We're bidding for a framework tender from the national post. Their parcel hubs have hundreds of lifts and pushers whose servo motors are wearing out, and they want about 2,000 new ones a year. The machines, cables and drives all stay. We need an 11 kW, 200 V class servo motor: 70 N m at 1,500 rpm, 175 N m in peaks, 2,000 rpm at most. The drive gives 52 A continuous and 130 A peak from a three-phase supply of 170 to 253 V. It reads 24-bit absolute position over RS-485, feeds the sensor 5 V, has the turn-count battery in its cable and wants a winding temperature alarm. The machines have their own brakes.

It bolts to a 220 mm square face: pilot 200 h7, 4 mm high, and four M12 bolts on a 235 circle, on the diagonals, put in from the motor's side. The shaft is 42 h6, 116 mm out from that face, with a 12 mm key 90 long and an M16 thread in its tip. Run-out is 0.04 mm for shaft and pilot, 0.06 for the face. Belts pull 3,300 N sideways at mid-shaft and couplings push in with 1,100 N; bearings should last 20,000 hours at that. The plugs are MIL-DTL-5015, shell 32 with four contacts and shell 20 with seventeen, both from above. There's 410 mm behind the face and 190 mm over the shaft's axis for the power socket; the rest stays inside the 220 square. 65 kg at most.

The halls are dusty, get hosed down and reach 40 °C, so IP65. The tender wants bearings and seals that any dealer stocks, and a position sensor that their own fitters can change without opening the winding's space. We're a small motor works: our lathe takes 300 mm of length, and our press makes one piece a stroke.

**Design reasoning**

**What the machine asks**

70 N m at 52 A is 1.35 N m per ampere, and 130 A then gives 175 N m. The drive fixes that constant, so turns and flux must meet it.

The belt pulls at 58 mm in front of the mounting face. With the front bearing centred 22.5 mm behind the face and the rear one at 291 mm, the rear bearing sees 3,300 × 80.5 / 268.5 = 990 N and the front one 4,290 N. The front bearing also takes the 1,100 N push.

Hosing and dust settle the cooling. A fan would need its own supply and would clog, so the motor is closed and loses its heat through its skin and the machine's face. Copper loss must stay low.

**Iron and copper inside a 220 square**

The M12 heads need room behind the flange, 83 mm from the axis both ways. A round housing could be about 217 mm across before it met them. Round a 196 mm stator that leaves a 10 mm wall, with no place for M10 shield screws. I take a 220 square with its corners recessed 40 × 40 instead. The screws sit in the thick sides, set like a pinwheel, and the wall round the stator is still 5 mm at the recess roots. The section is constant, so the housing is a 6063 extrusion, 258 mm long, bored from both ends and honed through.

The rotor is 125 mm across in a 127 mm bore, 170 mm long. Rated shear in the gap is 70 / (2π × 0.0625² × 0.17) = 17 kPa, modest enough for a motor without a fan. Twelve slots and ten poles let each tooth carry its own coil, with short ends. Forty turns a phase and a winding factor of 0.933 need 3.4 mWb a pole: 3/√2 × 5 × 40 × 0.933 × 0.0034 = 1.35. That takes about 0.8 T in the gap, so the magnets are 5 mm NdFeB loaves of grade N38UH, four in a row for each pole, bonded and banded with glass.

Ordinary laminations with slots open to the bore would mean threading wire from inside, or openings wide enough for a finished coil and rough running. I turn the stator round. The teeth form a star, joined at the bore by bridges of 1.1 mm that saturate. Finished coils drop on from outside, then a yoke ring slides over the tooth ends. The price is some leakage through the bridges and a small joint at each tooth, which the potting resin fills. Since the press makes one piece a stroke, star, yoke and rotor sheets each have their own die.

Coils are flat copper, 8 × 1.4 mm, wound bare on edge and coated afterwards, so no enamel is stretched. Rated current density is 52 / 11.2 = 4.6 A/mm². A phase has 0.027 ohm cold, so copper loss is 3 × 52² × 0.027 = 220 W before it warms. Copper arcs at three levels join four coils a phase and make the star point, all brazed and potted. Three thermistors for 140 °C sit on the coil noses.

**Holding steel in hot aluminium**

Aluminium outgrows steel. Over an 80 °C rise a 196 mm seat opens by 196 × 11.5e-6 × 80 = 0.18 mm. The yoke is therefore ground 0.25 mm oversize. At 140 °C the housing grows about 0.55 mm, which leaves 0.3 mm of play to lower the stator in. Retaining compound fills the seat and carries heat across, and a spring pin in the yoke's groove clocks it.

The same growth would loosen a bearing bored straight into a shield: 110 mm over 80 °C opens by 0.10 mm. Both bearings sit in pressed steel liners, whose bores are ground last with the shield held by its spigot. The front liner still needs more press: it has 0.09 mm, and its seat opens by 118 × 11.5e-6 × 80 = 0.11.

**Shaft and bearings**

The front bearing is a 6310. With rotor weight its equivalent load is about 4.6 kN; at a catalogue rating near 62 kN that is (62/4.6)³ = 2,450 million turns, or 27,000 hours at 1,500 rpm. It is held both ways. A push on the shaft runs through the circlip, the bearing and a retainer ring to four M5 screws, 275 N each. The rear 6208 floats against a wave spring, because housing and shaft grow differently.

From tip to encoder the shaft is 444 mm, more than the lathe takes. Joining two short pieces would put a joint in the torque path and cost straightness, so it is one C45 forging, roughed by indexed milling and ground between centres. At the 42 mm shoulder, bending is 3,300 × 52 / 7,270 = 24 MPa and peak torsion 12 MPa. Five times the bending, as a sharp circlip groove may cause, is 120 MPa; C45 bears about 200 in fatigue.

**Shields, sensor and sockets**

Both shields are sand-cast A356. At 2,000 a year patterns suit their ribs, pockets and fins, and turning gives the seats. The encoder cover and power pedestal are thin-walled and die-cast in A380.

An encoder beside the coils would save length but live in their heat. I put a bought 24-bit unit with its own bearings behind the rear shield, under its own cover. Its hollow shaft is pinned and screwed to the shaft's tail. A 0.3 mm stainless spring plate stops its body turning and gives where the shaft runs out. The encoder also takes the thermistors' signal.

The power socket stands on a pedestal over a 46 mm lead hole. Three 10 mm² leads drop through a grommet and are screwed to brass terminals standing out of the resin. Earth has its own screw on a bare pad. The seven signal wires carry a loop, so they plug in before the cover closes.

O-rings seal the shields and cover, gaskets the sockets and pedestal, and a 45 × 62 × 7 lip seal the shaft. The retainer screws pass into the motor, so each has a copper sealing ring.

**Putting it together**

The star takes insulators, liners and coils, then the yoke, links, terminals and thermistors, and is potted. The stator goes into the hot housing. Pedestal and leads are fitted and the lugs screwed down through the open rear end, then the rear shield closes it. The rotor goes in from the front with its flange, guided at both ends because the magnets pull hard sideways. With the rotor in, both shields' screws are slackened, the shields are shifted within their play until a gauge on the shaft finds the face true, and the screws are tightened again. Encoder, cover, key and warning signs come last.

To change the encoder, a fitter removes four cover screws, two plate screws, the hub screw and two plugs, then moves the spring plate to the new unit with its other two screws. The rear shield stays shut. The drive's commutation offset and the machine's zero are then stored again.

**Against the brief**

- Torque, 70 and 175 N m: the constant fits on paper only if warm magnets still give 0.8 T past the bridges' leakage, which must be worked out before release; saturation at 130 A and heat at 40 °C are to be tested. I estimate the housing at 104 °C at full load. That burns at a touch, so the housing bears a hot-surface sign on each side, in the upper corner recess, and the manual calls for a guard wherever hands can reach the motor.
- Speed and supply: the no-load voltage at 1,500 rpm is 1.35/√3 × 157 = 122 V. At 2,000 rpm it is 163 V, which leaves almost nothing on a 170 V supply, so full torque there is doubtful and to be tested, once the winding's inductance is calculated. Does the post need it there?
- Drive signals, temperature alarm and plugs: met in kind by the chosen encoder, thermistors and receptacles. The drive's protocol, pole number and pin order must come from the post, and the encoder's heat be held against its limit.
- Machine face and shaft end: met in nominal sizes; the h7 and h6 fits are to be measured.
- Shaft and pilot run-out, 0.04: to be tested. The front bearing's play alone can put 0.026 on the pilot, so the whole sum is needed first.
- Face run-out, 0.06: met on paper, by setting both shields. Nominal spigot play gives 0.04 × 235 / 268.5 = 0.035 mm at the bolt circle, but left as they fall, both joints at their limits give 0.068, and the bearings' play in their liners adds up to 0.019 at the rear and 0.011 at the front. Setting takes out both joints' share. The bearings' 0.019 + 0.011 = 0.030 can stay, or at worst 2 × 0.019 = 0.038, if the rear one moves across its play after the setting. The squareness of the turned faces isn't in that sum, so each motor is measured.
- Shaft loads and 20,000 hours: met by calculation for fatigue, 27,000 hours at 1,500 rpm and just over 20,000 at 2,000 rpm. Grease in a hot motor may end sooner, so both bearings have a high-temperature fill, whose life at their heat must still be worked out.
- Room: met, 372.1 mm behind the face and 169.1 mm over the axis; the rest is inside 220.
- Mass: met, 56 kg. Nobody should lift that by hand, so the housing has two M8 threads on top for eyebolts, 88 mm apart and over the centre of mass, about 145 mm behind the face. Each eyebolt carries 28 kg and is good for 140. They aren't in the model yet; they come in the box and are taken out once the motor is bolted up, as they stand out of the 220 square.
- IP65: to be tested.
- Dealer bearings and seals: met for the bearings' sizes and lip seal; stock of bearings with that fill and FKM seals, of the 193 × 2.5 O-rings in FKM, of the 101 × 2 one and of both grommets is to be checked; missed for the three flat gaskets, which we cut ourselves. Will the post take a spare set with each motor?
- Encoder change: met.
- Volume, 2,000 a year: the dies, moulds and patterns are chosen for it; press time is to be tested.

Three trade-offs remain. A burnt winding can't be rewound: housing and stator are replaced together. Near the thermistors' trip, the loosest yoke and seat lose their shrink grip, and compound and pin must carry the torque. Whether they can needs a sum: the pin reaches only 2 mm into the yoke and would bear 175 / 0.098 = 1,790 N. Nitrile seals on the housing would run past their usual limit of 100 °C at full load, so the shields' O-rings, the pedestal's gasket and the lead grommet are FKM, as are the lip seal and the bearings' own seals, which rub in nearly the same heat. The cover's O-ring and the thermistor wires' grommet, on the rear shield, are still nitrile and have to follow. That costs more.

The unknown life of the bearings' grease holds up the release. So do the warm magnets' flux, the front liner's press, the sums for the pilot's run-out and the hot yoke's hold, the two nitrile seals, and the post's answers on its drive and on the spare gaskets, which aren't in the model below.

design.py (build123d, millimetres) builds the pieces and their assembly, and ends with product, the parts list, where each made piece names the folder of its shop programs. Its other words: bodies: what moves as one, the first standing still; joins: how the copies of a body hold; joints: a tree, each at 0 in the pose drawn; flexible: thin and springy; cables: drawn only; order: each copy with the way it comes from, and how far; show: about six seconds of the product at work; stands: false if it is held, hung or bolted down; mounted: what a wall, door or bench holds; in_place: wound, tied or threaded where it sits; yearly: how many are made in a year; spec: the ratings, loads, sizes and flows of such a product; drives: what moves each axis; tolerances: datums, sizes and fits that matter, by piece. Part 1 of 3:

FILE: design.py
"""Flange-mounted servo motor, 11 kW, 200 V class, frame 220: keyed shaft, no brake, 12 slots and 10 poles."""

from math import asin, atan2, cos, degrees, radians, sin, sqrt, tan

from build123d import *


# Pieces round the shaft are drawn with z along it, pointing rearward, and y up. A name in _AT is a depth behind the flange face.

# ---- Frame
FRAME = 220
AXIS_HEIGHT = FRAME / 2
BODY_LENGTH = 372.1
FLAT_W, RECESS_R, EDGE_R = 140, 10, 2  # the flat between two corner recesses, a recess's root, the long edges
DRAFT = 1
SHIELD_SCREW_R, SHIELD_SCREW_ANGLE = 114, 30  # four M10 at each end, set like a pinwheel
DOWEL_D, DOWEL_L, DOWEL_ANGLE, DOWEL_SUNK = 6, 16, 60, 9  # clocks each shield
DOWEL_SEAT_D, DOWEL_SEAT_DEPTH = 6.2, 8
SPIGOT_BORE, SPIGOT_L, SPIGOT_INSIDE = 197, 8, 184
SPIGOT_D = SPIGOT_BORE - 0.04  # the two spigots keep the shaft square to the flange
JOINT_RING_D, JOINT_RING_CORD = 193, 2.5
JOINT_GROOVE_FROM, JOINT_GROOVE_W = 2.5, 3.15
CLEARANCE = {2.5: 2.9, 3: 3.4, 4: 4.5, 5: 5.5, 10: 11}
TAP_DRILL = {2.5: 2.05, 3: 2.5, 4: 3.3, 5: 4.2, 6: 5, 8: 6.8, 10: 8.5, 16: 14}
PITCH = {2.5: 0.45, 3: 0.5, 4: 0.7, 5: 0.8, 6: 1, 8: 1.25, 10: 1.5, 16: 2}
GASKET_T, GASKET_FITTED = 1, 0.85

# ---- Flange shield: IEC 60072 hole circle 235, pilot 200 h7
FLANGE_T, FLANGE_CORNER_D = 20, 274
MOUNT_PCD, MOUNT_HOLE = 235, 13.5
PILOT_D, PILOT_H = 200, 4
FLANGE_BOSS_D, WEB_FROM, WEB_TO = 143, 6, 16
RIBS, RIB_T, RIB_TO = 8, 8, 24
SHIELD_BORE_D, SHIELD_BORE_DEPTH = 17.5, 10.5  # counterbores of the front screws
SEAL_D, SEAL_W, SEAL_BACK_D = 62, 7, 56  # lip seal 45 x 62 x 7
RETAINER_D, RETAINER_BORE, RETAINER_T = 142, 100, 5
RETAINER_SCREW_R, RETAINER_SCREW_AT, RETAINER_BORE_D = 64, 1, 10
SEALING_RING = (9, 5.2, 1)  # outside, bore, thickness: under each retainer screw, whose hole leads into the motor
RETAINER_PINCH = 0.2  # the bearing stands so far out of its liner, so that the retainer clamps both

# ---- Bearings 6310 and 6208 (bore, outside, width) in steel liners
FRONT_BEARING, FRONT_BEARING_AT = (50, 110, 27), 9
REAR_BEARING, REAR_BEARING_AT = (40, 80, 18), 282
COLLAR_AT = FRONT_BEARING_AT + FRONT_BEARING[2]
FRONT_BOSS_AT = COLLAR_AT - RETAINER_PINCH
FRONT_SLEEVE_D, FRONT_LIP_D, FRONT_LIP = 118, 100, 3  # each liner is held on its shoulder by its lip, also when heat eases its fit
REAR_SLEEVE_D, REAR_LIP_D, REAR_LIP = 88, 66, 2
SLEEVE_PRESS, REAR_FLOAT = 0.09, 0.02  # each liner's bore is sized last: it is ground after pressing in, with the shield held by its spigot
SPRING_ROOM, SPRING_D, SPRING_BORE, SPRING_T, SPRING_WAVES = 3, 79, 69, 0.6, 5

# ---- Housing
HOUSING_L = 258
GROOVE_HEIGHTS, GROOVE_W = (17.5, 29, 40.5), 7
GROOVE_DEPTH = 5
EXTRUDED_BORE, SHOULDER_BORE, STATOR_D = 194, 194.6, 196
# The stator is shrunk into the housing at 140 C, so tightly that the aluminium still grips it in a hot motor.
# A retaining compound for 180 C fills the seat and carries the heat across
STATOR_SHRINK = 0.25
YOKE_D, YOKE_LEAD_IN, YOKE_LEAD_IN_L = STATOR_D + STATOR_SHRINK, 0.4, 1  # ground on the bonded stack
FRONT_COUNTERBORE, SEAT_RELIEF_W = 10, 5
MID_RELIEF = (124, 134)  # the boring bars meet here from both ends, before the seat is honed through
SHIELD_THREAD = 24
LEAD_HOLE_D, LEAD_HOLE_AT = 46, 247
GROMMET_WALL, GROMMET_L = 1.5, 11.5
EARTH_X, EARTH_AT, EARTH_SCREW, EARTH_THREAD = 20, 213, 6, 10.2
BARE_D, BARE_DEPTH, EARTH_PAD_L, EARTH_PAD_W = 11, 0.2, 8, 12  # spot faces for the foot washers and a pad for the earth lug, all kept free of paint
LOCK_PIN_D, LOCK_PIN_L, LOCK_PIN_AT = 8, 14, 210  # runs in the yoke's groove and clocks the stator as it is shrunk in
EYE_X, EYE_AT, EYE_SCREW, EYE_THREAD = 44, 145, 8, 14  # threads for two removable eyebolts, over the motor's centre of mass
SIGN, SIGN_AT, SIGN_HEIGHT = (50, 25, 0.2), 150, 94  # a hot-surface sign in each upper corner recess, so that it stays inside the square

# ---- Rear shield
REAR_AT = FLANGE_T + HOUSING_L
REAR_T, SPOT_D, SPOT_DEPTH = 13, 18, 0.5
BOSS_RINGS = ((120, 7), (117, 11))  # diameter, height
BOSS_D, BOSS_H = 114, 30
FIN_STEP, FIN_FIRST, FINS, FIN_H = 18, 126, 17, 27  # no fins in the three top places
FIN_R, FIN_ROOT, FIN_TIP = 79.5, (33, 7.6), (31, 5)
EAR_R, EAR_D, EAR_THREAD = 56, 13, 10
COVER_BORE, COVER_PILOT_H = 102, 7
COVER_PILOT_D = COVER_BORE - 0.1
ENCODER_BORE, ENCODER_RECESS_D, ENCODER_RECESS_DEPTH = 44, 64, 4
SENSOR_HOLE_D, SENSOR_HOLE_R, SENSOR_HOLE_ANGLE = 3.8, 47.5, 270  # for the thermistors' wires
SENSOR_D, SENSOR_GROMMET_L, SENSOR_GROMMET_SQUEEZE = 1, 8, 0.3
PRY_D, PRY_DEPTH, PRY_W, PRY_OFF, PRY_ALONG = 25, 5, 3, 57, 96  # two notches in the joint face take levers against the O-ring's grip

# ---- Encoder cover
COVER_AT = REAR_AT + BOSS_H
COVER_L = BODY_LENGTH - COVER_AT
COLLAR_L, CUP_D, CUP_END_D, CUP_EDGE_R, COVER_WALL = 31, 106, 102, 5, 3
COLLAR_BEVEL, COLLAR_BAND_L, COLLAR_BAND_STEP = 2, 7, 0.5
FLUTE_D, COVER_SCREW_SEAT = 8, 26.5
LABEL_D, LABEL_W, LABEL_SPLIT, LABEL_DEPTH = 89, 83, 18, 0.5
PAD_W, PAD_FROM, PAD_TOP, PAD_HOLE, PAD_BOSS_D, PAD_THREAD = 40, 25, 70, 32, 5.5, 5.5
COVER_BORE_L, COVER_GROOVE_D, COVER_GROOVE_FROM, COVER_GROOVE_W = 9, 105, 2.5, 2.5
COVER_RING_D, COVER_RING_CORD = 101, 2
COVER_PRY_ANGLES, COVER_PRY = (153, 297), (3, 8, 1.5)  # notches in the mouth, reached between two fins: depth, width, height

# ---- Power pedestal, drawn with x toward the shaft end and z up
FOOT_REAR, FOOT_FRONT, FOOT_W, FOOT_T = -32, 46, 84, 3
FOOT_SCREW_X, FOOT_SCREW_Y, FOOT_THREAD = (-21.5, 35.5), 36.5, 10
FOOT_WASHER = (10, 5.3, 1)  # four of them, clamped between bare spot faces and the bare foot, set the gasket's squeeze and earth the pedestal
FOOT_GAP = FOOT_WASHER[2] - BARE_DEPTH
PEDESTAL_H, PEDESTAL_WALL, PEDESTAL_ROOF = 34, 3, 4
ROOF_STEP_FROM, ROOF_STEP = 29.5, 1.5
ROOF_RECESS_D, ROOF_RECESS_DEPTH = 56, 0.8  # holds the gasket, so that the receptacle's flange seats on the bare roof and is earthed
PEDESTAL_BASE, PEDESTAL_TOP = (-31.5, 44, 62), (-30.5, 32.5, 60)  # rear, front, width
LEDGE_FROM, LEDGE_TO, LEDGE_H, LEDGE_OUT = -15, 29, 9, 37
PEDESTAL_HOLE, ROOF_BOSS_D, ROOF_BOSS_H, ROOF_THREAD = 49, 9, 12, 7

# ---- Receptacles, MIL-DTL-5015 box mount: shell 32 with 4 pins, shell 20 with 17
POWER_AT, POWER_TOP = 245, 169.1
POWER_SEAT = FRAME / 2 + FOOT_GAP + PEDESTAL_H
POWER = dict(flange=57.2, holes=44.5, screw=3, thick=4, thread=50.8, nose=49, bore=44, tail=48, tail_l=10, insert=6, height=POWER_TOP - POWER_SEAT, key=180)
POWER_PIN = dict(d=5.7, tip=24, cup=7.5, cup_l=9)
POWER_PIN_PITCH = 14.8
FEEDBACK_AT, FEEDBACK_TOP = 352.5, 93
FEEDBACK_SEAT = PAD_TOP + GASKET_FITTED
FEEDBACK = dict(flange=38.1, holes=29.4, screw=2.5, thick=3, thread=31.75, nose=30.3, bore=26.5, tail=30, tail_l=8, insert=5, height=FEEDBACK_TOP - FEEDBACK_SEAT, key=0)
FEEDBACK_PIN = dict(d=1.6, tip=17, cup=2.4, cup_l=5)
FEEDBACK_PIN_RINGS = ((9.3, 11), (4.7, 5), (0, 1))  # radius, count
INSERT_GRIP = 0.04

# ---- Stator: a star of teeth takes the coils from outside, then the yoke ring goes over it
STACK_AT, STACK_L, LAMINATION = 64, 170, 0.5
STACK_END, STACK_MIDDLE = STACK_AT + STACK_L, STACK_AT + STACK_L / 2
LAMINATIONS = round(STACK_L / LAMINATION)
SLOTS, STATOR_BORE, YOKE_BORE = 12, 127, 176
SLOT_STEP, FIRST_TOOTH = 360 / SLOTS, 60
TOOTH_W, TOOTH_ROOT, TOOTH_END = 17, 66, 89.5
TOOTH_END_PLAY, TOOTH_SIDE_PLAY = 0.08, 0.1  # in the yoke's notches; the potting mould centres star and yoke, and the resin fills the play
GUIDE_PLAY = 0.3  # of the lock pin in the yoke's groove
BRIDGE_T, BRIDGE_W = 1.1, 3
PEG_R, PEG_HOLE, PEG_H = 77, 4, 3
FILM, CUFF = 0.5, 3  # liners and caps stand so far out of the stack, and the liners lap the insulators
LINER_TOP, LINER_LIP, CAP_ANGLE = 86.3, 4.5, 18.4  # a liner's lips close over the coils and lap the cap
SEPARATOR_FROM, SEPARATOR_TO, SEPARATOR_CUFF = 66.5, 87.3, 10
WIRE_W, WIRE_T, TURNS = 8, 1.4, 10  # 0.027 ohm a phase, and 1.35 N m an ampere with warm magnets
WIRE_COAT, WIRE_PITCH = 0.05, 1.8  # a nose's inner edge swells to 1.68 in bending, and is coated after that
COIL_FROM, COIL_PLAY, COIL_OVERHANG = 67, 0.3, 1.5
COIL_L = STACK_L + 2 * COIL_OVERHANG  # its straights
COIL_R = TOOTH_W / 2 + FILM + COIL_PLAY + WIRE_W / 2  # centre line of a coil's nose
COIL_RISE = (TURNS - 0.5) * WIRE_PITCH
NOSE_AT = STACK_END + COIL_OVERHANG + COIL_R + WIRE_W / 2
INSULATOR_R, INSULATOR_RISE, INSULATOR_WALL = 8.4, 1.8, 1.8  # leaves the coil 1.2 of end play
INSULATOR_FROM, INSULATOR_TO, INSULATOR_LEAN = 65, 89.4, 8  # its leaning end leads the yoke's notch onto the tooth
LINK_T, LINK_LEVELS, LINK_PLAY, LINK_RIM = 1.5, (254.5, 258, 261.5), 0.1, 3.2
OUTER_TAIL, INNER_TAIL = (level + LINK_T + 0.5 - STACK_END - COIL_OVERHANG for level in LINK_LEVELS[::2])
LINK_BAND, JUMPER_BAND, STAR_BAND = (80.5, 90), (53, 61), (74, 82)
LEAD_COILS, JUMPERS, STAR_COILS = (1, 4, 12), (2, 3, 11), (6, 7, 10)  # for U, V and W: the coil with the terminal, and that at which the jumper begins; the coils that meet in the star
COMB_TEETH, COMB_T, COMB_WALL = (2, 4, 7), 3, 1.9  # combs keep the long jumpers apart until the resin has set
TERMINAL_W, TERMINAL_L, TERMINAL_AT, TERMINAL_SCREW = 12, 7, 259, 5
SENSOR_COILS, SENSOR, SENSOR_FROM, SENSOR_WIRES_R = (6, 7, 9), (6, 3, 2), 67.5, 69.5  # a thermistor on a nose of each phase: length, width, height
RESIN_FROM, RESIN_TO, RESIN_D, RESIN_REAR_BORE = 44, 265, 184, 99
RESIN_BEVEL, RESIN_STEP = (8, 7), (246, 250)  # the bevel lets the leads by; the step clears the balance ring

# ---- Rotor
POLES, CORE_FLAT, CORE_RIB_R, MAGNET_PLAY = 10, 57, 60.3, 0.1
MAGNET_W, MAGNET_R, MAGNET_ROWS = 30, 62, 4
BAND_D = 125
CORE_SEAT_D, CORE_SHRINK = 54, 0.08
CORE_HOLE_D, CORE_HOLE_R = 10, 38
TAB_W, TAB_DEPTH = 8, 2.5
RING_D, RING_T = 112, 8  # steel like the shaft, so that they stay tight, and smaller than the magnets' seats

# ---- Shaft: end 42 h6 with a keyway to DIN 6885 and a centre thread M16
SHAFT_D, SHAFT_OUT = 42, 116
KEY_W, KEY_H, KEY_L, KEYWAY_DEPTH = 12, 8, 90, 5
KEYWAY_W = KEY_W - 0.02  # N9
END_THREAD = 32
SEAL_LAND_D, SEAL_LAND_AT, JOURNAL_AT = 45, -6, 3.5
CIRCLIP_D, CIRCLIP_T, CIRCLIP_GROOVE_W = 47, 2, 2.15  # DIN 471 for 50
COLLAR_D, NECK_D, TAIL_D, JOURNAL_PRESS = 60, 48, 20, 0.01
TAIL_THREAD, CENTRE_RIM = 10, 1  # both threads are countersunk for the grinder's centres

# ---- Encoder: a bought unit with its own bearings, on the shaft's tail; heights are above the rear shield's end face
ENCODER_AT = COVER_AT + COVER_PILOT_H
ENCODER_D, ENCODER_L, ENCODER_PAD_D, ENCODER_PAD_H, ENCODER_SCREW_R, ENCODER_THREAD = 60, 26, 7, 1, 24, 7
PLATE_T, PLATE_EYE_D, PLATE_EARS, PLATE_THREAD = 0.3, 8, ((37, 0), (-42, 0)), 6.5  # the ears differ, so that the encoder goes back one way only
PLATE_BORE, PLATE_CORNER_R, PLATE_BRIDGE_W, PLATE_BRIDGE_L, PLATE_WINDOW_W, PLATE_FILLET = 30, 4, 1.6, 36, 4.5, 1
HUB_D, HUB_FROM, HUB_TO, HUB_FLOOR, HUB_PLAY, HUB_SCREW_WAY = 28, -2, 17, 4, 0.1, 10
HUB_PIN, HUB_PIN_D, HUB_PIN_L, HUB_PIN_SUNK, HUB_PIN_HOLE = (0, 6.3), 2, 6, 3.5, 2.1  # clocks the hub to the keyway, and so to the magnets
SHAFT_END_AT = ENCODER_AT + HUB_TO - HUB_FLOOR
WAY_PITCH, SOCKET_W, SOCKET_H, PLUG_H, PLUG_GRIP = 2, 5, 6.6, 7, 0.04
LEAD_SOCKET, LEAD_WAYS = (0, 20), 7
SENSOR_SOCKET, SENSOR_WAYS = (18, -12), 2


# ---------------------------------------------------------------- Sketches and tools that several pieces share


def polar(r, angle):
    return r * cos(radians(angle)), r * sin(radians(angle))


def turned(point, angle):
    return tuple(Vector(point).rotate(Axis.Z, angle))[:2]


def circle_of(r, count, first):
    return [polar(r, first + k * 360 / count) for k in range(count)]


def square_of(pitch):
    return circle_of(pitch / sqrt(2), 4, 45)


SHIELD_SCREWS = circle_of(SHIELD_SCREW_R, 4, SHIELD_SCREW_ANGLE)
DOWEL = polar(SHIELD_SCREW_R, DOWEL_ANGLE)
MOUNT_HOLES = circle_of(MOUNT_PCD / 2, 4, 45)
RETAINER_SCREWS = circle_of(RETAINER_SCREW_R, 4, 45)
EARS = circle_of(EAR_R, 4, 45)
ENCODER_SCREWS = circle_of(ENCODER_SCREW_R, 2, 90)
SENSOR_HOLE = polar(SENSOR_HOLE_R, SENSOR_HOLE_ANGLE)
PRY_NOTCHES = [(PRY_DEPTH - PRY_D / 2 - FRAME / 2, PRY_OFF), (PRY_ALONG, PRY_DEPTH - PRY_D / 2 - FLAT_W / 2)]
FOOT_SCREWS = [(x, side * FOOT_SCREW_Y) for x in FOOT_SCREW_X for side in (1, -1)]
POWER_PINS = square_of(POWER_PIN_PITCH)
FEEDBACK_PINS = [p for r, count in FEEDBACK_PIN_RINGS for p in circle_of(r, count, 180)]
ON_BASE = (Align.CENTER, Align.CENTER, Align.MIN)
UNDER_TOP = (Align.CENTER, Align.CENTER, Align.MAX)


def half_section(points):
    """A section to revolve about z, from (diameter, z) or (diameter, z, corner radius)."""
    with BuildSketch(Plane.XZ) as section:
        with BuildLine():
            Polyline([(p[0] / 2, p[1]) for p in points], close=True)
        make_face()
        for d, z, radius in (p for p in points if len(p) == 3):
            fillet(section.vertices().sort_by_distance((d / 2, z, 0))[0], radius)
    return section.sketch


def thread_depths(size, length):
    """How deep the tap and the drill's full diameter go for a blind thread."""
    return length, length + 2 * PITCH[size]


def tapped_hole(size, length):
    """A blind tapped hole that runs from z = 0 toward -z, with its drill point."""
    core, drilled = TAP_DRILL[size], thread_depths(size, length)[1]
    with BuildPart() as hole:
        revolve(half_section([(0, 0), (size, 0), (size, -length), (core, -length), (core, -drilled), (0, -drilled - core / 2 / tan(radians(70)))]), Axis.Z)
    return hole.part


def body_outline(grow=0):
    """The square with recessed corners that housing and rear shield share."""
    with BuildSketch() as outline:
        RectangleRounded(FRAME + 2 * grow, FLAT_W + 2 * grow, EDGE_R)
        RectangleRounded(FLAT_W + 2 * grow, FRAME + 2 * grow, EDGE_R)
        fillet(outline.vertices().sort_by_distance((0, 0, 0))[:4], RECESS_R)
    return outline.sketch


def flange_outline(grow=0):
    with BuildSketch() as outline:
        Rectangle(FRAME + 2 * grow, FRAME + 2 * grow)
        Circle(FLANGE_CORNER_D / 2 + grow, mode=Mode.INTERSECT)
    return outline.sketch


def spigot(face, way):
    """The outside of a shield's spigot with its O-ring groove and lead-in, from the joint face to its end."""
    near, far = JOINT_GROOVE_FROM, JOINT_GROOVE_FROM + JOINT_GROOVE_W
    points = [(SPIGOT_D, 0), (SPIGOT_D, near), (JOINT_RING_D, near), (JOINT_RING_D, far), (SPIGOT_D, far), (SPIGOT_D, SPIGOT_L - 1), (SPIGOT_D - 1.2, SPIGOT_L)]
    return [(d, face + way * z) for d, z in points]


def drafted(height):
    return height * tan(radians(DRAFT))


# ---------------------------------------------------------------- Frame


def housing_section():
    with BuildSketch() as section:
        add(body_outline())
        with Locations([(side * FRAME / 2, up * y) for side in (1, -1) for up in (1, -1) for y in GROOVE_HEIGHTS]):
            RectangleRounded(2 * GROOVE_DEPTH, GROOVE_W, 1, mode=Mode.SUBTRACT)
        Circle(EXTRUDED_BORE / 2, mode=Mode.SUBTRACT)
        with Locations(SHIELD_SCREWS):
            Circle(TAP_DRILL[10] / 2, mode=Mode.SUBTRACT)
    return section.sketch


SEAT_FROM, SEAT_TO = STACK_AT - FLANGE_T, STACK_END - FLANGE_T
FOOT_TAPS, EARTH_TAP = [(-y, POWER_AT - x - FLANGE_T) for x, y in FOOT_SCREWS], (EARTH_X, EARTH_AT - FLANGE_T)
HOUSING_MOUTH = [(SPIGOT_BORE + 1.2, 0), (SPIGOT_BORE, 1.5)]
HOUSING_FRONT = [*HOUSING_MOUTH, (SPIGOT_BORE, FRONT_COUNTERBORE), (SHOULDER_BORE, FRONT_COUNTERBORE), (SHOULDER_BORE, SEAT_FROM + 1)]


def on_top(x, z):
    return Location((x, FRAME / 2, z), (-90, 0, 0))


def make_housing():
    with BuildPart() as housing:
        extrude(housing_section(), HOUSING_L)
        # Spigot seats at both ends; the stator goes in from the rear and stops on a shoulder
        revolve(half_section([(0, 0), *HOUSING_FRONT, (0, SEAT_FROM + 1)]), Axis.Z, mode=Mode.SUBTRACT)
        seat = [(STATOR_D, SEAT_FROM), (STATOR_D, SEAT_TO), (SPIGOT_BORE, SEAT_TO + 2), *[(d, HOUSING_L - z) for d, z in HOUSING_MOUTH[::-1]]]
        revolve(half_section([(0, SEAT_FROM), *seat, (0, HOUSING_L)]), Axis.Z, mode=Mode.SUBTRACT)
        for start, end in ((SEAT_FROM, SEAT_FROM + SEAT_RELIEF_W), MID_RELIEF):
            with Locations((0, 0, start)):
                Cylinder(SPIGOT_BORE / 2, end - start, align=ON_BASE, mode=Mode.SUBTRACT)
        # Threads and a dowel hole for each shield
        for z, align in ((0, ON_BASE), (HOUSING_L, UNDER_TOP)):
            with Locations([(*p, z) for p in SHIELD_SCREWS]):
                Cylinder(10 / 2, SHIELD_THREAD, align=align, mode=Mode.SUBTRACT)
            with Locations((*DOWEL, z)):
                Cylinder(DOWEL_D / 2, DOWEL_SUNK, align=align, mode=Mode.SUBTRACT)
        # Lead hole, the lock pin's hole, and the threads for pedestal and earth lug on their bare seats
        with Locations(on_top(0, LEAD_HOLE_AT - FLANGE_T)):
            Cylinder(LEAD_HOLE_D / 2, 20, align=UNDER_TOP, mode=Mode.SUBTRACT)
        with Locations(on_top(0, LOCK_PIN_AT - FLANGE_T)):
            Cylinder(LOCK_PIN_D / 2, LOCK_PIN_L, align=UNDER_TOP, mode=Mode.SUBTRACT)
        with Locations([on_top(*p) for p in FOOT_TAPS]):
            Cylinder(BARE_D / 2, BARE_DEPTH, align=UNDER_TOP, mode=Mode.SUBTRACT)
            add(tapped_hole(5, FOOT_THREAD), mode=Mode.SUBTRACT)
        with BuildSketch(on_top(*EARTH_TAP)):
            with Locations((-EARTH_PAD_L / 2, 0)):
                SlotCenterToCenter(EARTH_PAD_L, EARTH_PAD_W)
        extrude(amount=-BARE_DEPTH, mode=Mode.SUBTRACT)
        with Locations(on_top(*EARTH_TAP)):
            add(tapped_hole(EARTH_SCREW, EARTH_THREAD), mode=Mode.SUBTRACT)
        # Threads for the eyebolts, where the wall is thick
        with Locations([on_top(side * EYE_X, EYE_AT - FLANGE_T) for side in (1, -1)]):
            add(tapped_hole(EYE_SCREW, EYE_THREAD), mode=Mode.SUBTRACT)
    return housing.part


FRONT_SLEEVE_AT = FRONT_BEARING_AT - FRONT_LIP
FLANGE_SEAL_SEAT = [(SEAL_D + 1.2, -PILOT_H), (SEAL_D, 1 - PILOT_H), (SEAL_D, SEAL_W - PILOT_H), (SEAL_BACK_D, SEAL_W - PILOT_H)]
FLANGE_SLEEVE_SEAT = [(FRONT_SLEEVE_D + 1.2, FRONT_BOSS_AT), (FRONT_SLEEVE_D, FRONT_BOSS_AT - 1), (FRONT_SLEEVE_D, FRONT_SLEEVE_AT), (SEAL_BACK_D, FRONT_SLEEVE_AT)]
FLANGE_PILOT = [(PILOT_D - 2, -PILOT_H), (PILOT_D - 0.02, 1 - PILOT_H), (PILOT_D - 0.02, 0)]


def flange_recess(floor, mouth):
    """The cast ring-shaped pocket between bearing boss and rim, from its floor to its mouth."""
    lean = 2 * 2 * drafted(abs(mouth - floor))
    inner, outer = FLANGE_BOSS_D + 1.5, SPIGOT_INSIDE - 1
    return half_section([(inner - lean, mouth), (inner, floor, 3), (outer, floor, 3), (outer + lean, mouth)])


def flange_rib():
    with BuildPart() as rib:
        with BuildSketch(Plane.XY.offset(WEB_TO - 1)):
            with Locations(((FLANGE_BOSS_D + SPIGOT_INSIDE) / 4, 0)):
                Rectangle((SPIGOT_INSIDE - FLANGE_BOSS_D) / 2 + 6, RIB_T)
        extrude(amount=RIB_TO - WEB_TO + 1, taper=2 * DRAFT)
    return rib.part


def make_flange_shield():
    with BuildPart() as shield:
        with BuildSketch(Plane.XY.offset(FLANGE_T)):
            add(flange_outline())
        extrude(amount=-FLANGE_T, taper=DRAFT)
        # Pilot, spigot and bearing boss, with a pocket in each face
        boss = [(FLANGE_BOSS_D + 6, FLANGE_T + SPIGOT_L), (FLANGE_BOSS_D + 6, FRONT_BOSS_AT), (0, FRONT_BOSS_AT)]
        revolve(half_section([(0, -PILOT_H), *FLANGE_PILOT, (PILOT_D - 0.02, FLANGE_T), *spigot(FLANGE_T, 1), *boss]), Axis.Z)
        revolve(flange_recess(WEB_FROM, -PILOT_H), Axis.Z, mode=Mode.SUBTRACT)
        revolve(flange_recess(WEB_TO, FRONT_BOSS_AT), Axis.Z, mode=Mode.SUBTRACT)
        with PolarLocations(0, RIBS):
            add(flange_rib())
        # Seats for the lip seal and the bearing liner
        revolve(half_section([(0, -PILOT_H), *FLANGE_SEAL_SEAT, *FLANGE_SLEEVE_SEAT[::-1], (0, FRONT_BOSS_AT)]), Axis.Z, mode=Mode.SUBTRACT)
        with Locations(MOUNT_HOLES):
            Hole(MOUNT_HOLE / 2)
        with Locations([Location((*p, 0), (180, 0, 0)) for p in SHIELD_SCREWS]):
            CounterBoreHole(CLEARANCE[10] / 2, SHIELD_BORE_D / 2, SHIELD_BORE_DEPTH)
        with Locations([Location((*p, -PILOT_H), (180, 0, 0)) for p in RETAINER_SCREWS]):
            CounterBoreHole(CLEARANCE[5] / 2, RETAINER_BORE_D / 2, PILOT_H + RETAINER_SCREW_AT + SEALING_RING[2])
        with Locations((*DOWEL, FLANGE_T)):
            Cylinder(DOWEL_SEAT_D / 2, DOWEL_SEAT_DEPTH, align=UNDER_TOP, mode=Mode.SUBTRACT)
    return shield.part


REAR_SLEEVE_L = REAR_BEARING_AT + REAR_BEARING[2] + SPRING_ROOM + REAR_LIP - REAR_AT
REAR_END = BOSS_H + COVER_PILOT_H
REAR_SLEEVE_SEAT = [(REAR_SLEEVE_D + 1.2, 0), (REAR_SLEEVE_D, 1), (REAR_SLEEVE_D, REAR_SLEEVE_L), (ENCODER_BORE, REAR_SLEEVE_L), (ENCODER_BORE, REAR_END)]


def fin():
    with BuildPart() as blade:
        for z, (length, thick) in ((REAR_T, FIN_ROOT), (REAR_T + FIN_H, FIN_TIP)):
            with BuildSketch(Plane.XY.offset(z)):
                with Locations((FIN_R, 0)):
                    RectangleRounded(length, thick, 1.5)
        loft()
    return blade.part


def rear_casting(stock=0):
    """Plate, rings, boss, ears and fins; stock is what the foundry leaves on the cover's seat."""
    with BuildPart() as casting:
        extrude(body_outline(), REAR_T, taper=DRAFT)
        for d, height in BOSS_RINGS:
            with BuildSketch(Plane.XY.offset(REAR_T)):
                Circle(d / 2)
            extrude(amount=height, taper=DRAFT)
        with BuildSketch(Plane.XY.offset(REAR_T)):
            Circle(BOSS_D / 2 + drafted(BOSS_H - REAR_T))
        extrude(amount=BOSS_H - REAR_T + stock, taper=DRAFT)
        with Locations([(*p, REAR_T) for p in EARS]):
            Cone(EAR_D / 2 + drafted(BOSS_H - REAR_T), EAR_D / 2 - drafted(stock), BOSS_H - REAR_T + stock, align=ON_BASE)
        with PolarLocations(0, FINS, FIN_FIRST, FINS * FIN_STEP):
            add(fin())
    return casting.part


def make_rear_shield():
    with BuildPart() as shield:
        add(rear_casting())
        # Spigot for the housing and pilot for the cover
        revolve(half_section([*spigot(0, -1), (SPIGOT_INSIDE, -SPIGOT_L), (SPIGOT_INSIDE, 0)]), Axis.Z)
        revolve(half_section([(0, BOSS_H), (COVER_PILOT_D, BOSS_H), (COVER_PILOT_D, REAR_END - 1), (COVER_PILOT_D - 2, REAR_END), (0, REAR_END)]), Axis.Z)
        # Liner seat and the encoder's bore, cut in one chucking
        revolve(half_section([(0, 0), *REAR_SLEEVE_SEAT, (0, REAR_END)]), Axis.Z, mode=Mode.SUBTRACT)
        with Locations([(*p, REAR_T) for p in SHIELD_SCREWS]):
            CounterBoreHole(CLEARANCE[10] / 2, SPOT_D / 2, SPOT_DEPTH)
        with Locations([(*p, BOSS_H) for p in EARS]):
            add(tapped_hole(4, EAR_THREAD), mode=Mode.SUBTRACT)
        # The encoder's spring plate bridges a recess
        with Locations((0, 0, REAR_END)):
            Cylinder(ENCODER_RECESS_D / 2, ENCODER_RECESS_DEPTH, align=UNDER_TOP, mode=Mode.SUBTRACT)
        with Locations([(*p, REAR_END) for p in PLATE_EARS]):
            add(tapped_hole(3, PLATE_THREAD), mode=Mode.SUBTRACT)
        with Locations(SENSOR_HOLE):
            Cylinder(SENSOR_HOLE_D / 2, REAR_END, align=ON_BASE, mode=Mode.SUBTRACT)
        with Locations(PRY_NOTCHES):
            Cylinder(PRY_D / 2, PRY_W, align=ON_BASE, mode=Mode.SUBTRACT)
        with Locations(DOWEL):
            Cylinder(DOWEL_SEAT_D / 2, DOWEL_SEAT_DEPTH, align=ON_BASE, mode=Mode.SUBTRACT)
    return shield.part


def sleeve_outside(d, length):
    """A liner's outside, from its open end to the end that goes in first."""
    return [(d + SLEEVE_PRESS - 0.6, 0), (d + SLEEVE_PRESS, 0.3), (d + SLEEVE_PRESS, length - 1.5), (d - 1, length)]


def sleeve_inside(bore, length, lip_d, lip):
    return [(bore + 1.2, 0), (bore, 1), (bore, length - lip), (lip_d, length - lip), (lip_d, length)]


FRONT_SLEEVE_L = FRONT_BOSS_AT - FRONT_SLEEVE_AT
FRONT_SLEEVE_BORE, REAR_SLEEVE_BORE = FRONT_BEARING[1], REAR_BEARING[1] + REAR_FLOAT
FRONT_SLEEVE_INSIDE = sleeve_inside(FRONT_SLEEVE_BORE, FRONT_SLEEVE_L, FRONT_LIP_D, FRONT_LIP)
REAR_SLEEVE_INSIDE = sleeve_inside(REAR_SLEEVE_BORE, REAR_SLEEVE_L, REAR_LIP_D, REAR_LIP)


def make_front_bearing_liner():
    with BuildPart() as liner:
        revolve(half_section(sleeve_outside(FRONT_SLEEVE_D, FRONT_SLEEVE_L) + FRONT_SLEEVE_INSIDE[::-1]), Axis.Z)
    return liner.part


def make_rear_bearing_liner():
    with BuildPart() as liner:
        revolve(half_section(sleeve_outside(REAR_SLEEVE_D, REAR_SLEEVE_L) + REAR_SLEEVE_INSIDE[::-1]), Axis.Z)
    return liner.part


def make_bearing_retainer():
    with BuildPart() as retainer:
        with BuildSketch():
            Circle(RETAINER_D / 2)
            Circle(RETAINER_BORE / 2, mode=Mode.SUBTRACT)
        extrude(amount=RETAINER_T)
        with Locations(RETAINER_SCREWS):
            Hole(5 / 2)
    return retainer.part


# ---------------------------------------------------------------- Encoder cover and power pedestal

PAD_AT = FEEDBACK_AT - COVER_AT
PAD_PLANE = Plane((0, PAD_TOP, PAD_AT), x_dir=(0, 0, -1), z_dir=(0, 1, 0))
COVER_SEAT = [(COVER_BORE + 1.2, 0), (COVER_BORE, 1), (COVER_BORE, COVER_BORE_L), (COVER_BORE - 3, COVER_BORE_L)]


def pad_outline(grow=0):
    """The receptacle's pad seen from behind; its sides lean for the slide."""
    foot = 40
    with BuildSketch(Plane.XY.offset(PAD_FROM)) as outline:
        with Locations((0, foot)):
            Trapezoid(PAD_W + 2 * 1.5 * drafted(PAD_TOP - foot), PAD_TOP - foot + grow, 90 - 1.5 * DRAFT, align=(Align.CENTER, Align.MIN))
    return outline.sketch


def pad_way(depth=28):
    """The cored way up to the receptacle: square, with a boss left in each corner for a screw"""
    with BuildPart() as pin:
        with BuildSketch() as section:
            Rectangle(PAD_HOLE, PAD_HOLE)
            with Locations(square_of(FEEDBACK["holes"])):
                Circle(PAD_BOSS_D / 2, mode=Mode.SUBTRACT)
            fillet(section.vertices(), 1.5)
        extrude(amount=-depth, taper=DRAFT)
    return pin.part


def cover_notches(stock=0):
    depth, width, height = COVER_PRY
    with BuildPart() as notches:
        with BuildSketch(Plane.XY.offset(-stock)):
            with Locations([Location(polar(BOSS_D / 2, angle), angle) for angle in COVER_PRY_ANGLES]):
                RectangleRounded(2 * depth, width, 1)
        extrude(amount=height + stock, taper=3 * DRAFT)
    return notches.part


def cover_casting(stock=0):
    """The cover as it leaves the die; stock is what stands on its mouth and on the pad."""
    band_from = COLLAR_L - COLLAR_BAND_L
    collar_end = BOSS_D - 2 * drafted(band_from)
    band, band_end = collar_end - 2 * COLLAR_BAND_STEP, collar_end - 2 * COLLAR_BAND_STEP - 2 * drafted(COLLAR_BAND_L)
    collar = [(collar_end, band_from), (band, band_from), (band_end, COLLAR_L - COLLAR_BEVEL), (band_end - 2 * COLLAR_BEVEL, COLLAR_L)]
    room_end = COVER_L - COVER_WALL
    with BuildPart() as casting:
        revolve(half_section([(0, -stock), (BOSS_D + 2 * drafted(stock), -stock), *collar, (CUP_D, COLLAR_L), (CUP_END_D, COVER_L, CUP_EDGE_R), (0, COVER_L)]), Axis.Z)
        with Locations([(*p, -stock) for p in EARS]):
            Cone(EAR_D / 2 + drafted(stock), EAR_D / 2 - drafted(COLLAR_L), COLLAR_L + stock, align=ON_BASE)
        extrude(pad_outline(stock), COVER_L - PAD_FROM)
        with BuildSketch(Plane.YZ):  # the pad's front leans too
            Polygon((PAD_TOP + 1, PAD_FROM), (PAD_TOP + 1, PAD_FROM + 0.4), (BOSS_D / 2, PAD_FROM), align=None)
        extrude(amount=PAD_W, both=True, mode=Mode.SUBTRACT)
        # Flutes that lead the key to the sunk screws
        with Locations([(*p, COVER_SCREW_SEAT) for p in EARS]):
            Cone(FLUTE_D / 2 - 0.2, FLUTE_D / 2 + 1, COVER_L - COVER_SCREW_SEAT, align=ON_BASE, mode=Mode.SUBTRACT)
        with Locations([(*p, -stock) for p in EARS]):  # cored, and drilled to size later
            Cone(CLEARANCE[4] / 2 - 0.55, CLEARANCE[4] / 2 - 0.25, COVER_SCREW_SEAT + stock, align=ON_BASE, mode=Mode.SUBTRACT)
        # Two shallow label fields in the end
        with BuildSketch(Plane.XY.offset(COVER_L)):
            Circle(LABEL_D / 2)
            Rectangle(LABEL_W, LABEL_D, mode=Mode.INTERSECT)
            with Locations((0, LABEL_SPLIT)):
                Rectangle(LABEL_D, 1.5, mode=Mode.SUBTRACT)
        extrude(amount=-LABEL_DEPTH, mode=Mode.SUBTRACT)
        # The room for the encoder and the way up to the receptacle
        room = [(COVER_BORE - 0.8, -stock), (COVER_BORE - 2, PAD_FROM - 4), (COVER_BORE - 3.4, PAD_FROM - 2), (CUP_END_D - 2 * COVER_WALL, room_end, 2)]
        revolve(half_section([(0, -stock), *room, (0, room_end)]), Axis.Z, mode=Mode.SUBTRACT)
        with Locations(PAD_PLANE.offset(stock)):
            add(pad_way(), mode=Mode.SUBTRACT)
        add(cover_notches(stock), mode=Mode.SUBTRACT)
    return casting.part


def make_encoder_cover():
    with BuildPart() as cover:
        add(cover_casting())
        # Bore and O-ring groove
        revolve(half_section([(0, 0), *COVER_SEAT, (0, COVER_BORE_L)]), Axis.Z, mode=Mode.SUBTRACT)
        with Locations((0, 0, COVER_GROOVE_FROM)):
            Cylinder(COVER_GROOVE_D / 2, COVER_GROOVE_W, align=ON_BASE, mode=Mode.SUBTRACT)
        with Locations(EARS):
            Hole(CLEARANCE[4] / 2)
        with Locations(PAD_PLANE):
            with Locations(square_of(FEEDBACK["holes"])):
                add(tapped_hole(FEEDBACK["screw"], PAD_THREAD), mode=Mode.SUBTRACT)
    return cover.part


def foot_outline():
    with BuildSketch() as outline:
        with Locations(((FOOT_REAR + FOOT_FRONT) / 2, 0)):
            RectangleRounded(FOOT_FRONT - FOOT_REAR, FOOT_W, 2)
    return outline.sketch


def pedestal_section(z, wall=0):
    """The pedestal's body at height z, less a wall."""
    share = (z - FOOT_T) / (PEDESTAL_H - FOOT_T)
    rear, front, width = (a + (b - a) * share for a, b in zip(PEDESTAL_BASE, PEDESTAL_TOP))
    with BuildSketch(Plane.XY.offset(z)) as section:
        with Locations(((rear + front) / 2, 0)):
            RectangleRounded(front - rear - 2 * wall, width - 2 * wall, 2 if wall else 1)
    return section.sketch


def pedestal_casting(stock=0):
    """The pedestal as it leaves the die; stock is what stands under the foot and on the roof."""
    with BuildPart() as casting:
        with BuildSketch(Plane.XY.offset(-stock)):
            add(foot_outline())
        extrude(amount=FOOT_T + stock, taper=DRAFT)
        loft([pedestal_section(FOOT_T), pedestal_section(PEDESTAL_H + stock)])
        with Locations((ROOF_STEP_FROM, 0, PEDESTAL_H - ROOF_STEP)):  # the roof drops in front of the receptacle's seat
            Box(FOOT_W, FOOT_W, ROOF_STEP + stock, align=(Align.MIN, Align.CENTER, Align.MIN), mode=Mode.SUBTRACT)
        # A sloping ledge on each side, between the screws
        for z, inset, half in ((FOOT_T, 0, LEDGE_OUT), (LEDGE_H, 0.3, PEDESTAL_BASE[2] / 2)):
            with BuildSketch(Plane.XY.offset(z)):
                with Locations(((LEDGE_FROM + LEDGE_TO) / 2, 0)):
                    Rectangle(LEDGE_TO - LEDGE_FROM - 2 * inset, 2 * half)
        loft()
        # The room for the leads, bosses for the receptacle's screws and its hole
        loft([pedestal_section(-stock, PEDESTAL_WALL), pedestal_section(PEDESTAL_H - PEDESTAL_ROOF, PEDESTAL_WALL)], mode=Mode.SUBTRACT)
        with BuildSketch(Plane.XY.offset(PEDESTAL_H - 1)):
            with PolarLocations(POWER["holes"] / sqrt(2) + 2.5, 4, 45):
                SlotCenterToCenter(5, ROOF_BOSS_D)
            Rectangle(PEDESTAL_TOP[2] - 1, PEDESTAL_TOP[2] - 1, mode=Mode.INTERSECT)
        extrude(amount=1 - ROOF_BOSS_H, taper=2 * DRAFT)
        with Locations((0, 0, PEDESTAL_H + stock)):
            Cone(PEDESTAL_HOLE / 2 + 0.3, PEDESTAL_HOLE / 2, PEDESTAL_ROOF + 1 + stock, align=UNDER_TOP, mode=Mode.SUBTRACT)
    return casting.part


def make_power_pedestal():
    with BuildPart() as pedestal:
        add(pedestal_casting())
        with Locations(FOOT_SCREWS):
            Hole(CLEARANCE[5] / 2)
        with Locations([(*p, PEDESTAL_H) for p in square_of(POWER["holes"])]):
            add(tapped_hole(POWER["screw"], ROOF_THREAD), mode=Mode.SUBTRACT)
        with Locations((0, 0, PEDESTAL_H)):
            Cylinder(ROOF_RECESS_D / 2, ROOF_RECESS_DEPTH, align=UNDER_TOP, mode=Mode.SUBTRACT)
    return pedestal.part


GASKET_WINDOW = (PEDESTAL_BASE[0] + PEDESTAL_WALL, PEDESTAL_BASE[1] - PEDESTAL_WALL, PEDESTAL_BASE[2] - 2 * PEDESTAL_WALL)


def make_pedestal_gasket():
    rear, front, width = GASKET_WINDOW
    with BuildPart() as gasket:
        with BuildSketch():
            add(foot_outline())
            with Locations(((rear + front) / 2, 0)):
                RectangleRounded(front - rear, width, 2, mode=Mode.SUBTRACT)
            with Locations(FOOT_SCREWS):  # an open eye grips each washer
                Circle(FOOT_WASHER[0] / 2, mode=Mode.SUBTRACT)
            with Locations([(x, y * FOOT_W / 2 / FOOT_SCREW_Y) for x, y in FOOT_SCREWS]):
                Rectangle(0.7 * FOOT_WASHER[0], FOOT_WASHER[0], mode=Mode.SUBTRACT)
        extrude(amount=GASKET_T)
    return gasket.part


def receptacle_flange(shell):
    with BuildSketch() as flange:
        RectangleRounded(shell["flange"], shell["flange"], 4)
        with Locations(square_of(shell["holes"])):
            Circle(CLEARANCE[shell["screw"]] / 2, mode=Mode.SUBTRACT)
    return flange.sketch


def make_power_gasket():
    with BuildPart() as gasket:
        Cylinder(ROOF_RECESS_D / 2 - 0.2, GASKET_T, align=ON_BASE)
        Hole(PEDESTAL_HOLE / 2 + 0.2)
    return gasket.part


def make_feedback_gasket():
    with BuildPart() as gasket:
        extrude(receptacle_flange(FEEDBACK), GASKET_T)
        Hole(FEEDBACK["tail"] / 2 + 0.5)
    return gasket.part


# ---------------------------------------------------------------- Stator


def tooth_outline():
    """The star of teeth, joined at the bore by thin bridges that saturate."""
    tooth = [(TOOTH_ROOT, -TOOTH_W / 2), (TOOTH_END, -TOOTH_W / 2), (TOOTH_END, TOOTH_W / 2), (TOOTH_ROOT, TOOTH_W / 2)]
    tooth += [turned((STATOR_BORE / 2 + BRIDGE_T, side * BRIDGE_W / 2), SLOT_STEP / 2) for side in (-1, 1)]
    return [turned(p, k * SLOT_STEP) for k in range(SLOTS) for p in tooth]


def make_tooth_lamination():
    with BuildPart() as lamination:
        with BuildSketch() as sketch:
            Polygon(tooth_outline(), align=None)
            Circle(STATOR_BORE / 2, mode=Mode.SUBTRACT)
            with PolarLocations(PEG_R, SLOTS):
                Circle(PEG_HOLE / 2, mode=Mode.SUBTRACT)
        extrude(amount=LAMINATION)
    return lamination.part


def yoke_stack(stock=0):
    """The yoke's stamped sheets, bonded into one stack; stock is what the die leaves on the outside."""
    with BuildPart() as stack:
        with BuildSketch():
            Circle(YOKE_D / 2 + stock)
            Circle(YOKE_BORE / 2, mode=Mode.SUBTRACT)
            with PolarLocations(TOOTH_END + TOOTH_END_PLAY, SLOTS):  # a notch for each tooth's end
                Rectangle(5, TOOTH_W + 2 * TOOTH_SIDE_PLAY, align=(Align.MAX, Align.CENTER), mode=Mode.SUBTRACT)
            with Locations((0, FRAME / 2 - LOCK_PIN_L - GUIDE_PLAY)):  # the lock pin's groove lies behind a tooth, where little flux runs
                Rectangle(LOCK_PIN_D + GUIDE_PLAY, LOCK_PIN_L, align=(Align.CENTER, Align.MIN), mode=Mode.SUBTRACT)
        extrude(amount=STACK_L)
    return stack.part


YOKE_END = [(YOKE_D - 2 * YOKE_LEAD_IN, 0), (YOKE_D, YOKE_LEAD_IN_L)]
YOKE_OUTSIDE = [*YOKE_END, *[(d, STACK_L - z) for d, z in YOKE_END[::-1]]]


def make_yoke_lamination():
    with BuildPart() as yoke:
        add(yoke_stack())
        revolve(half_section([(0, 0), *YOKE_OUTSIDE, (0, STACK_L)]), Axis.Z, mode=Mode.INTERSECT)
    return yoke.part


def arch(wall, start, end, lean=DRAFT):
    """The insulator's round-topped section, less a wall, as a bar along x that stands on z = 0; its ends lean."""
    radius, height = INSULATOR_R - wall, INSULATOR_R + INSULATOR_RISE
    with BuildPart() as bar:
        with BuildSketch(Plane.YZ.offset(start)):
            SlotCenterToCenter(2 * INSULATOR_RISE, 2 * radius, rotation=90)
        extrude(amount=end - start)
        with BuildSketch(Plane.XZ):
            Polygon((start, 0), (end, 0), (end - (height + 1) * tan(radians(lean)), height + 1), (start + drafted(height + 1), height + 1), align=None)
        extrude(amount=height, both=True, mode=Mode.INTERSECT)
    return bar.part


INSULATOR_START, INSULATOR_END = INSULATOR_FROM - PEG_R, INSULATOR_TO - PEG_R


def make_tooth_insulator():
    """A hollow saddle on a tooth's end, between the liners' cuffs, that carries the coil's nose; x points outward."""
    with BuildPart() as insulator:
        add(arch(0, INSULATOR_START, INSULATOR_END, INSULATOR_LEAN))
        add(arch(INSULATOR_WALL, INSULATOR_START + INSULATOR_WALL, -PEG_HOLE / 2), mode=Mode.SUBTRACT)
        add(arch(INSULATOR_WALL, PEG_HOLE / 2, INSULATOR_END - INSULATOR_WALL, INSULATOR_LEAN), mode=Mode.SUBTRACT)
        Cone(PEG_HOLE / 2 - 0.3, PEG_HOLE / 2 - 0.1, PEG_H, align=UNDER_TOP)
    return insulator.part


LINER_FLOOR = TOOTH_ROOT * cos(radians(SLOT_STEP / 2)) + TOOTH_W / 2 * sin(radians(SLOT_STEP / 2))
LINER_HALF_W = TOOTH_ROOT * sin(radians(SLOT_STEP / 2)) - TOOTH_W / 2 * cos(radians(SLOT_STEP / 2))
LINER_BEND_R = 0.5


def make_slot_liner():
    """A trough of film that lies on both flanks and the floor of a slot, with two lips that spring aside for the coils; z points outward."""
    top = Vector(LINER_HALF_W, 0) + polar(LINER_TOP - TOOTH_ROOT, 90 - SLOT_STEP / 2)
    half = [(LINER_HALF_W, 0), tuple(top)[:2], tuple(top + polar(LINER_LIP, 180 - SLOT_STEP / 2))[:2]]
    with BuildPart() as liner:
        with BuildSketch(Plane.YZ):
            with BuildLine():
                FilletPolyline(*[(-u, v) for u, v in half[::-1]], *half, radius=LINER_BEND_R + FILM)
                offset(amount=FILM, side=Side.LEFT)
            make_face()
        extrude(amount=STACK_L / 2 + CUFF, both=True)
    return liner.part


def make_phase_separator():
    """A strip of film between two coils of different phases."""
    with BuildPart() as separator:
        Box(STACK_L + 2 * SEPARATOR_CUFF, SEPARATOR_TO - SEPARATOR_FROM, FILM, align=(Align.CENTER, Align.MIN, Align.MIN))
    return separator.part


def make_slot_cap():
    """A strip of film between the coils and the yoke; it stands out at both ends."""
    with BuildPart() as cap:
        with BuildSketch(Plane.XZ):
            with Locations((YOKE_BORE / 2, 0)):
                Rectangle(FILM, STACK_L + 2 * CUFF, align=(Align.MAX, Align.MIN))
        revolve(axis=Axis.Z, revolution_arc=CAP_ANGLE)
    return cap.part


TAILS = ((-COIL_R, 0, INNER_TAIL), (COIL_R, COIL_RISE, OUTER_TAIL))


def make_coil():
    """Bare flat wire, wound on edge about z and then insulated; both tails stand out toward -x."""
    with BuildPart() as nose:
        with BuildLine():
            path = Helix(WIRE_PITCH, WIRE_PITCH / 2, COIL_R)
        with BuildSketch(Plane.XZ):
            with Locations((COIL_R, 0)):
                Rectangle(WIRE_W, WIRE_T, align=(Align.CENTER, Align.MIN))
        sweep(path=path, is_frenet=True)
    with BuildPart() as coil:
        ends = [(-1) ** k for k in range(2 * TURNS)]
        with Locations([(0, -end * COIL_R, k * WIRE_PITCH / 2) for k, end in enumerate(ends)]):
            Box(COIL_L, WIRE_W, WIRE_T, align=ON_BASE)
        with Locations([Location((end * COIL_L / 2, 0, k * WIRE_PITCH / 2), (0, 0, -90 * end)) for k, end in enumerate(ends[:-1])]):
            add(nose.part)
        for y, z, length in TAILS:
            with Locations((-COIL_L / 2, y, z)):
                Box(length, WIRE_W, WIRE_T, align=(Align.MAX, Align.CENTER, Align.MIN))
    return coil.part


INNER_END = (COIL_FROM + WIRE_T / 2, -COIL_R)  # where a coil's tails stand, its tooth lying on x
OUTER_END = (COIL_FROM + COIL_RISE + WIRE_T / 2, COIL_R)

def link_outline(band, tail, teeth):
    """A copper arc with a slotted ear over the tail of each of the teeth that it joins."""
    (inner, outer), (x, y) = band, tail
    reach = WIRE_T / 2 + LINK_PLAY + LINK_RIM
    middle = (inner + outer) / 2
    start = degrees(asin(y / middle))
    low, high = min(x - reach, middle - 1), max(x + reach, middle - 1)
    with BuildSketch() as outline:
        with BuildLine():
            arc = CenterArc((0, 0), middle, start, teeth[-1] * SLOT_STEP)
        SlotArc(arc, outer - inner)
        for tooth in teeth:
            with Locations(Rot(0, 0, tooth * SLOT_STEP)):
                with Locations(((low + high) / 2, y)):
                    RectangleRounded(high - low, WIRE_W + 2 * (LINK_PLAY + LINK_RIM), 2)
                with Locations(tail):
                    Rectangle(WIRE_T + 2 * LINK_PLAY, WIRE_W + 2 * LINK_PLAY, mode=Mode.SUBTRACT)
    return outline.sketch


def make_coil_link():
    with BuildPart() as link:
        extrude(link_outline(LINK_BAND, OUTER_END, (0, 1)), LINK_T)
    return link.part


def make_phase_jumper():
    with BuildPart() as jumper:
        extrude(link_outline(JUMPER_BAND, INNER_END, (0, SLOTS // 2)), LINK_T)
    return jumper.part


def make_star_link():
    with BuildPart() as link:
        extrude(link_outline(STAR_BAND, INNER_END, [k - STAR_COILS[0] for k in STAR_COILS]), LINK_T)
    return link.part


def make_phase_terminal():
    """A tapped block that is brazed to the flat of a coil's inner tail and stands out of the resin."""
    with BuildPart() as terminal:
        Box(TERMINAL_W, TERMINAL_W, TERMINAL_L, align=ON_BASE)
        Hole(TERMINAL_SCREW / 2)
    return terminal.part


COMB_FROM, COMB_TO = JUMPER_BAND[0] - 3 * LINK_PLAY - COMB_WALL, JUMPER_BAND[1] - 1


def make_jumper_comb():
    """x points outward and y rearward, from the first jumper's front face."""
    levels = [level - LINK_LEVELS[0] + LINK_T / 2 for level in LINK_LEVELS]
    slot = LINK_T + 2 * LINK_PLAY
    with BuildPart() as comb:
        with BuildSketch():
            with Locations(((COMB_FROM + COMB_TO) / 2, levels[1])):
                RectangleRounded(COMB_TO - COMB_FROM, levels[-1] - levels[0] + slot + 2 * COMB_WALL, 0.5)
            with Locations([(COMB_FROM + COMB_WALL, y) for y in levels]):
                Rectangle(COMB_TO - COMB_FROM, slot, align=(Align.MIN, Align.CENTER), mode=Mode.SUBTRACT)
        extrude(amount=COMB_T / 2, both=True)
    return comb.part


def spot(depth, point=(0, 0), angle=0):
    """A place on or beside the axis, so far behind the flange face."""
    return Rot(0, 0, angle) * Pos(*point, depth)


def tooth(number):
    return FIRST_TOOTH + (number - 1) * SLOT_STEP


TEETH = range(1, SLOTS + 1)
RADIAL = Rot(0, 90, 0)  # z outward, x toward the flange
TERMINAL = (COIL_FROM + WIRE_T + TERMINAL_W / 2, -COIL_R)
COIL_SPOTS = [spot(STACK_MIDDLE, (COIL_FROM, 0), tooth(k)) * RADIAL for k in TEETH]
SEPARATOR_SPOTS = [spot(STACK_MIDDLE, (SEPARATOR_FROM, FILM / 2), tooth(k + 0.5)) * RADIAL * Rot(90, 0, 0) for k in TEETH[1::2]]
LINK_SPOTS = [spot(LINK_LEVELS[0], angle=tooth(k)) for k in TEETH[::2]]
JUMPER_SPOTS = [spot(depth, angle=tooth(k)) for k, depth in zip(JUMPERS, LINK_LEVELS)]
STAR_SPOT = spot(LINK_LEVELS[2], angle=tooth(STAR_COILS[0]))
COMB_SPOTS = [spot(LINK_LEVELS[0], angle=tooth(k)) * Rot(90, 0, 0) for k in COMB_TEETH]
TERMINAL_SPOTS = [spot(TERMINAL_AT, TERMINAL, tooth(k)) for k in LEAD_COILS]
SENSOR_SPOTS = [spot(NOSE_AT + WIRE_COAT, (SENSOR_FROM + SENSOR[0] / 2, 0), tooth(k)) for k in SENSOR_COILS]


def coil_room():
    """What a coil, its tails, its insulators and its tooth take up, as the coil lies."""
    with BuildPart() as room:
        with BuildSketch(Plane.XY.offset(-WIRE_COAT)):
            SlotCenterToCenter(COIL_L, 2 * (COIL_R + WIRE_COAT) + WIRE_W)
        extrude(amount=COIL_RISE + WIRE_T + 2 * WIRE_COAT)
        with BuildSketch(Plane.XY.offset(INSULATOR_FROM - COIL_FROM - WIRE_COAT)):
            SlotCenterToCenter(STACK_L + 2 * INSULATOR_RISE, 2 * (INSULATOR_R + WIRE_COAT))
        extrude(amount=INSULATOR_TO - INSULATOR_FROM + 2 * WIRE_COAT)
        for y, z, length in TAILS:
            with Locations((-COIL_L / 2, y, z + WIRE_T / 2)):
                Box(length, WIRE_W + 3 * LINK_PLAY, WIRE_T + 3 * LINK_PLAY, align=(Align.MAX, Align.CENTER, Align.CENTER))
    return room.part


def resin_collar(face, way):
    """Where an end of the potting meets the stack, inside and outside the cuffs."""
    points = [(RESIN_D, 0), (YOKE_BORE, 0), (YOKE_BORE, CUFF), (2 * TOOTH_ROOT - 1, CUFF), (2 * TOOTH_ROOT - 1, 0), (STATOR_BORE, 0)]
    return [(d, face + way * z) for d, z in points]


def make_winding_resin():
    """The vacuum potting of slots, noses and links. What it fills between turns, films, teeth and yoke isn't drawn"""
    with BuildPart() as resin:
        # A wedge in each slot
        with Locations((0, 0, STACK_MIDDLE)):
            Cylinder(YOKE_BORE / 2 - FILM, STACK_L + 2 * CUFF)
            Cylinder(COIL_FROM + 3, STACK_L + 2 * CUFF, mode=Mode.SUBTRACT)
        with Locations(COIL_SPOTS):
            Box(STACK_L + 2 * CUFF, 2 * (COIL_R + WIRE_COAT) + WIRE_W, YOKE_BORE - STATOR_BORE, mode=Mode.SUBTRACT)
        # The front end leads the rotor in; the rear end holds links and terminals
        revolve(half_section([*resin_collar(STACK_AT, -1), (STATOR_BORE, RESIN_FROM + 3), (STATOR_BORE + 2, RESIN_FROM), (RESIN_D, RESIN_FROM, 2)]), Axis.Z)
        rear = [(STATOR_BORE, RESIN_STEP[0]), (RESIN_REAR_BORE, RESIN_STEP[1]), (RESIN_REAR_BORE, RESIN_TO), (RESIN_D - 2 * RESIN_BEVEL[0], RESIN_TO), (RESIN_D, RESIN_TO - RESIN_BEVEL[1])]
        revolve(half_section([*resin_collar(STACK_END, 1), *rear]), Axis.Z)
        # What lies in it
        cast_in = [(COIL_SPOTS, coil_room()), (SEPARATOR_SPOTS, make_phase_separator()), (COMB_SPOTS, Solid.from_bounding_box(make_jumper_comb().bounding_box()))]
        cast_in += [(LINK_SPOTS, make_coil_link()), (JUMPER_SPOTS, make_phase_jumper()), ([STAR_SPOT], make_star_link())]
        for spots, piece in cast_in:
            with Locations(spots):
                add(piece, mode=Mode.SUBTRACT)
        with Locations(TERMINAL_SPOTS):
            Box(TERMINAL_W, TERMINAL_W, TERMINAL_L, align=ON_BASE, mode=Mode.SUBTRACT)
        with Locations(SENSOR_SPOTS):
            Box(*SENSOR[:2], 2 * SENSOR[2], mode=Mode.SUBTRACT)
        with Locations([spot(NOSE_AT, (SENSOR_WIRES_R, 0), tooth(k)) for k in SENSOR_COILS]):
            Cylinder(1.2, RESIN_TO - NOSE_AT, align=ON_BASE, mode=Mode.SUBTRACT)
    return resin.part


# ---------------------------------------------------------------- Rotor

RING_AT = STACK_AT - RING_T
CORE_SEAT_END = STACK_END + RING_T + 2
TAIL_AT = REAR_BEARING_AT + REAR_BEARING[2] + 2
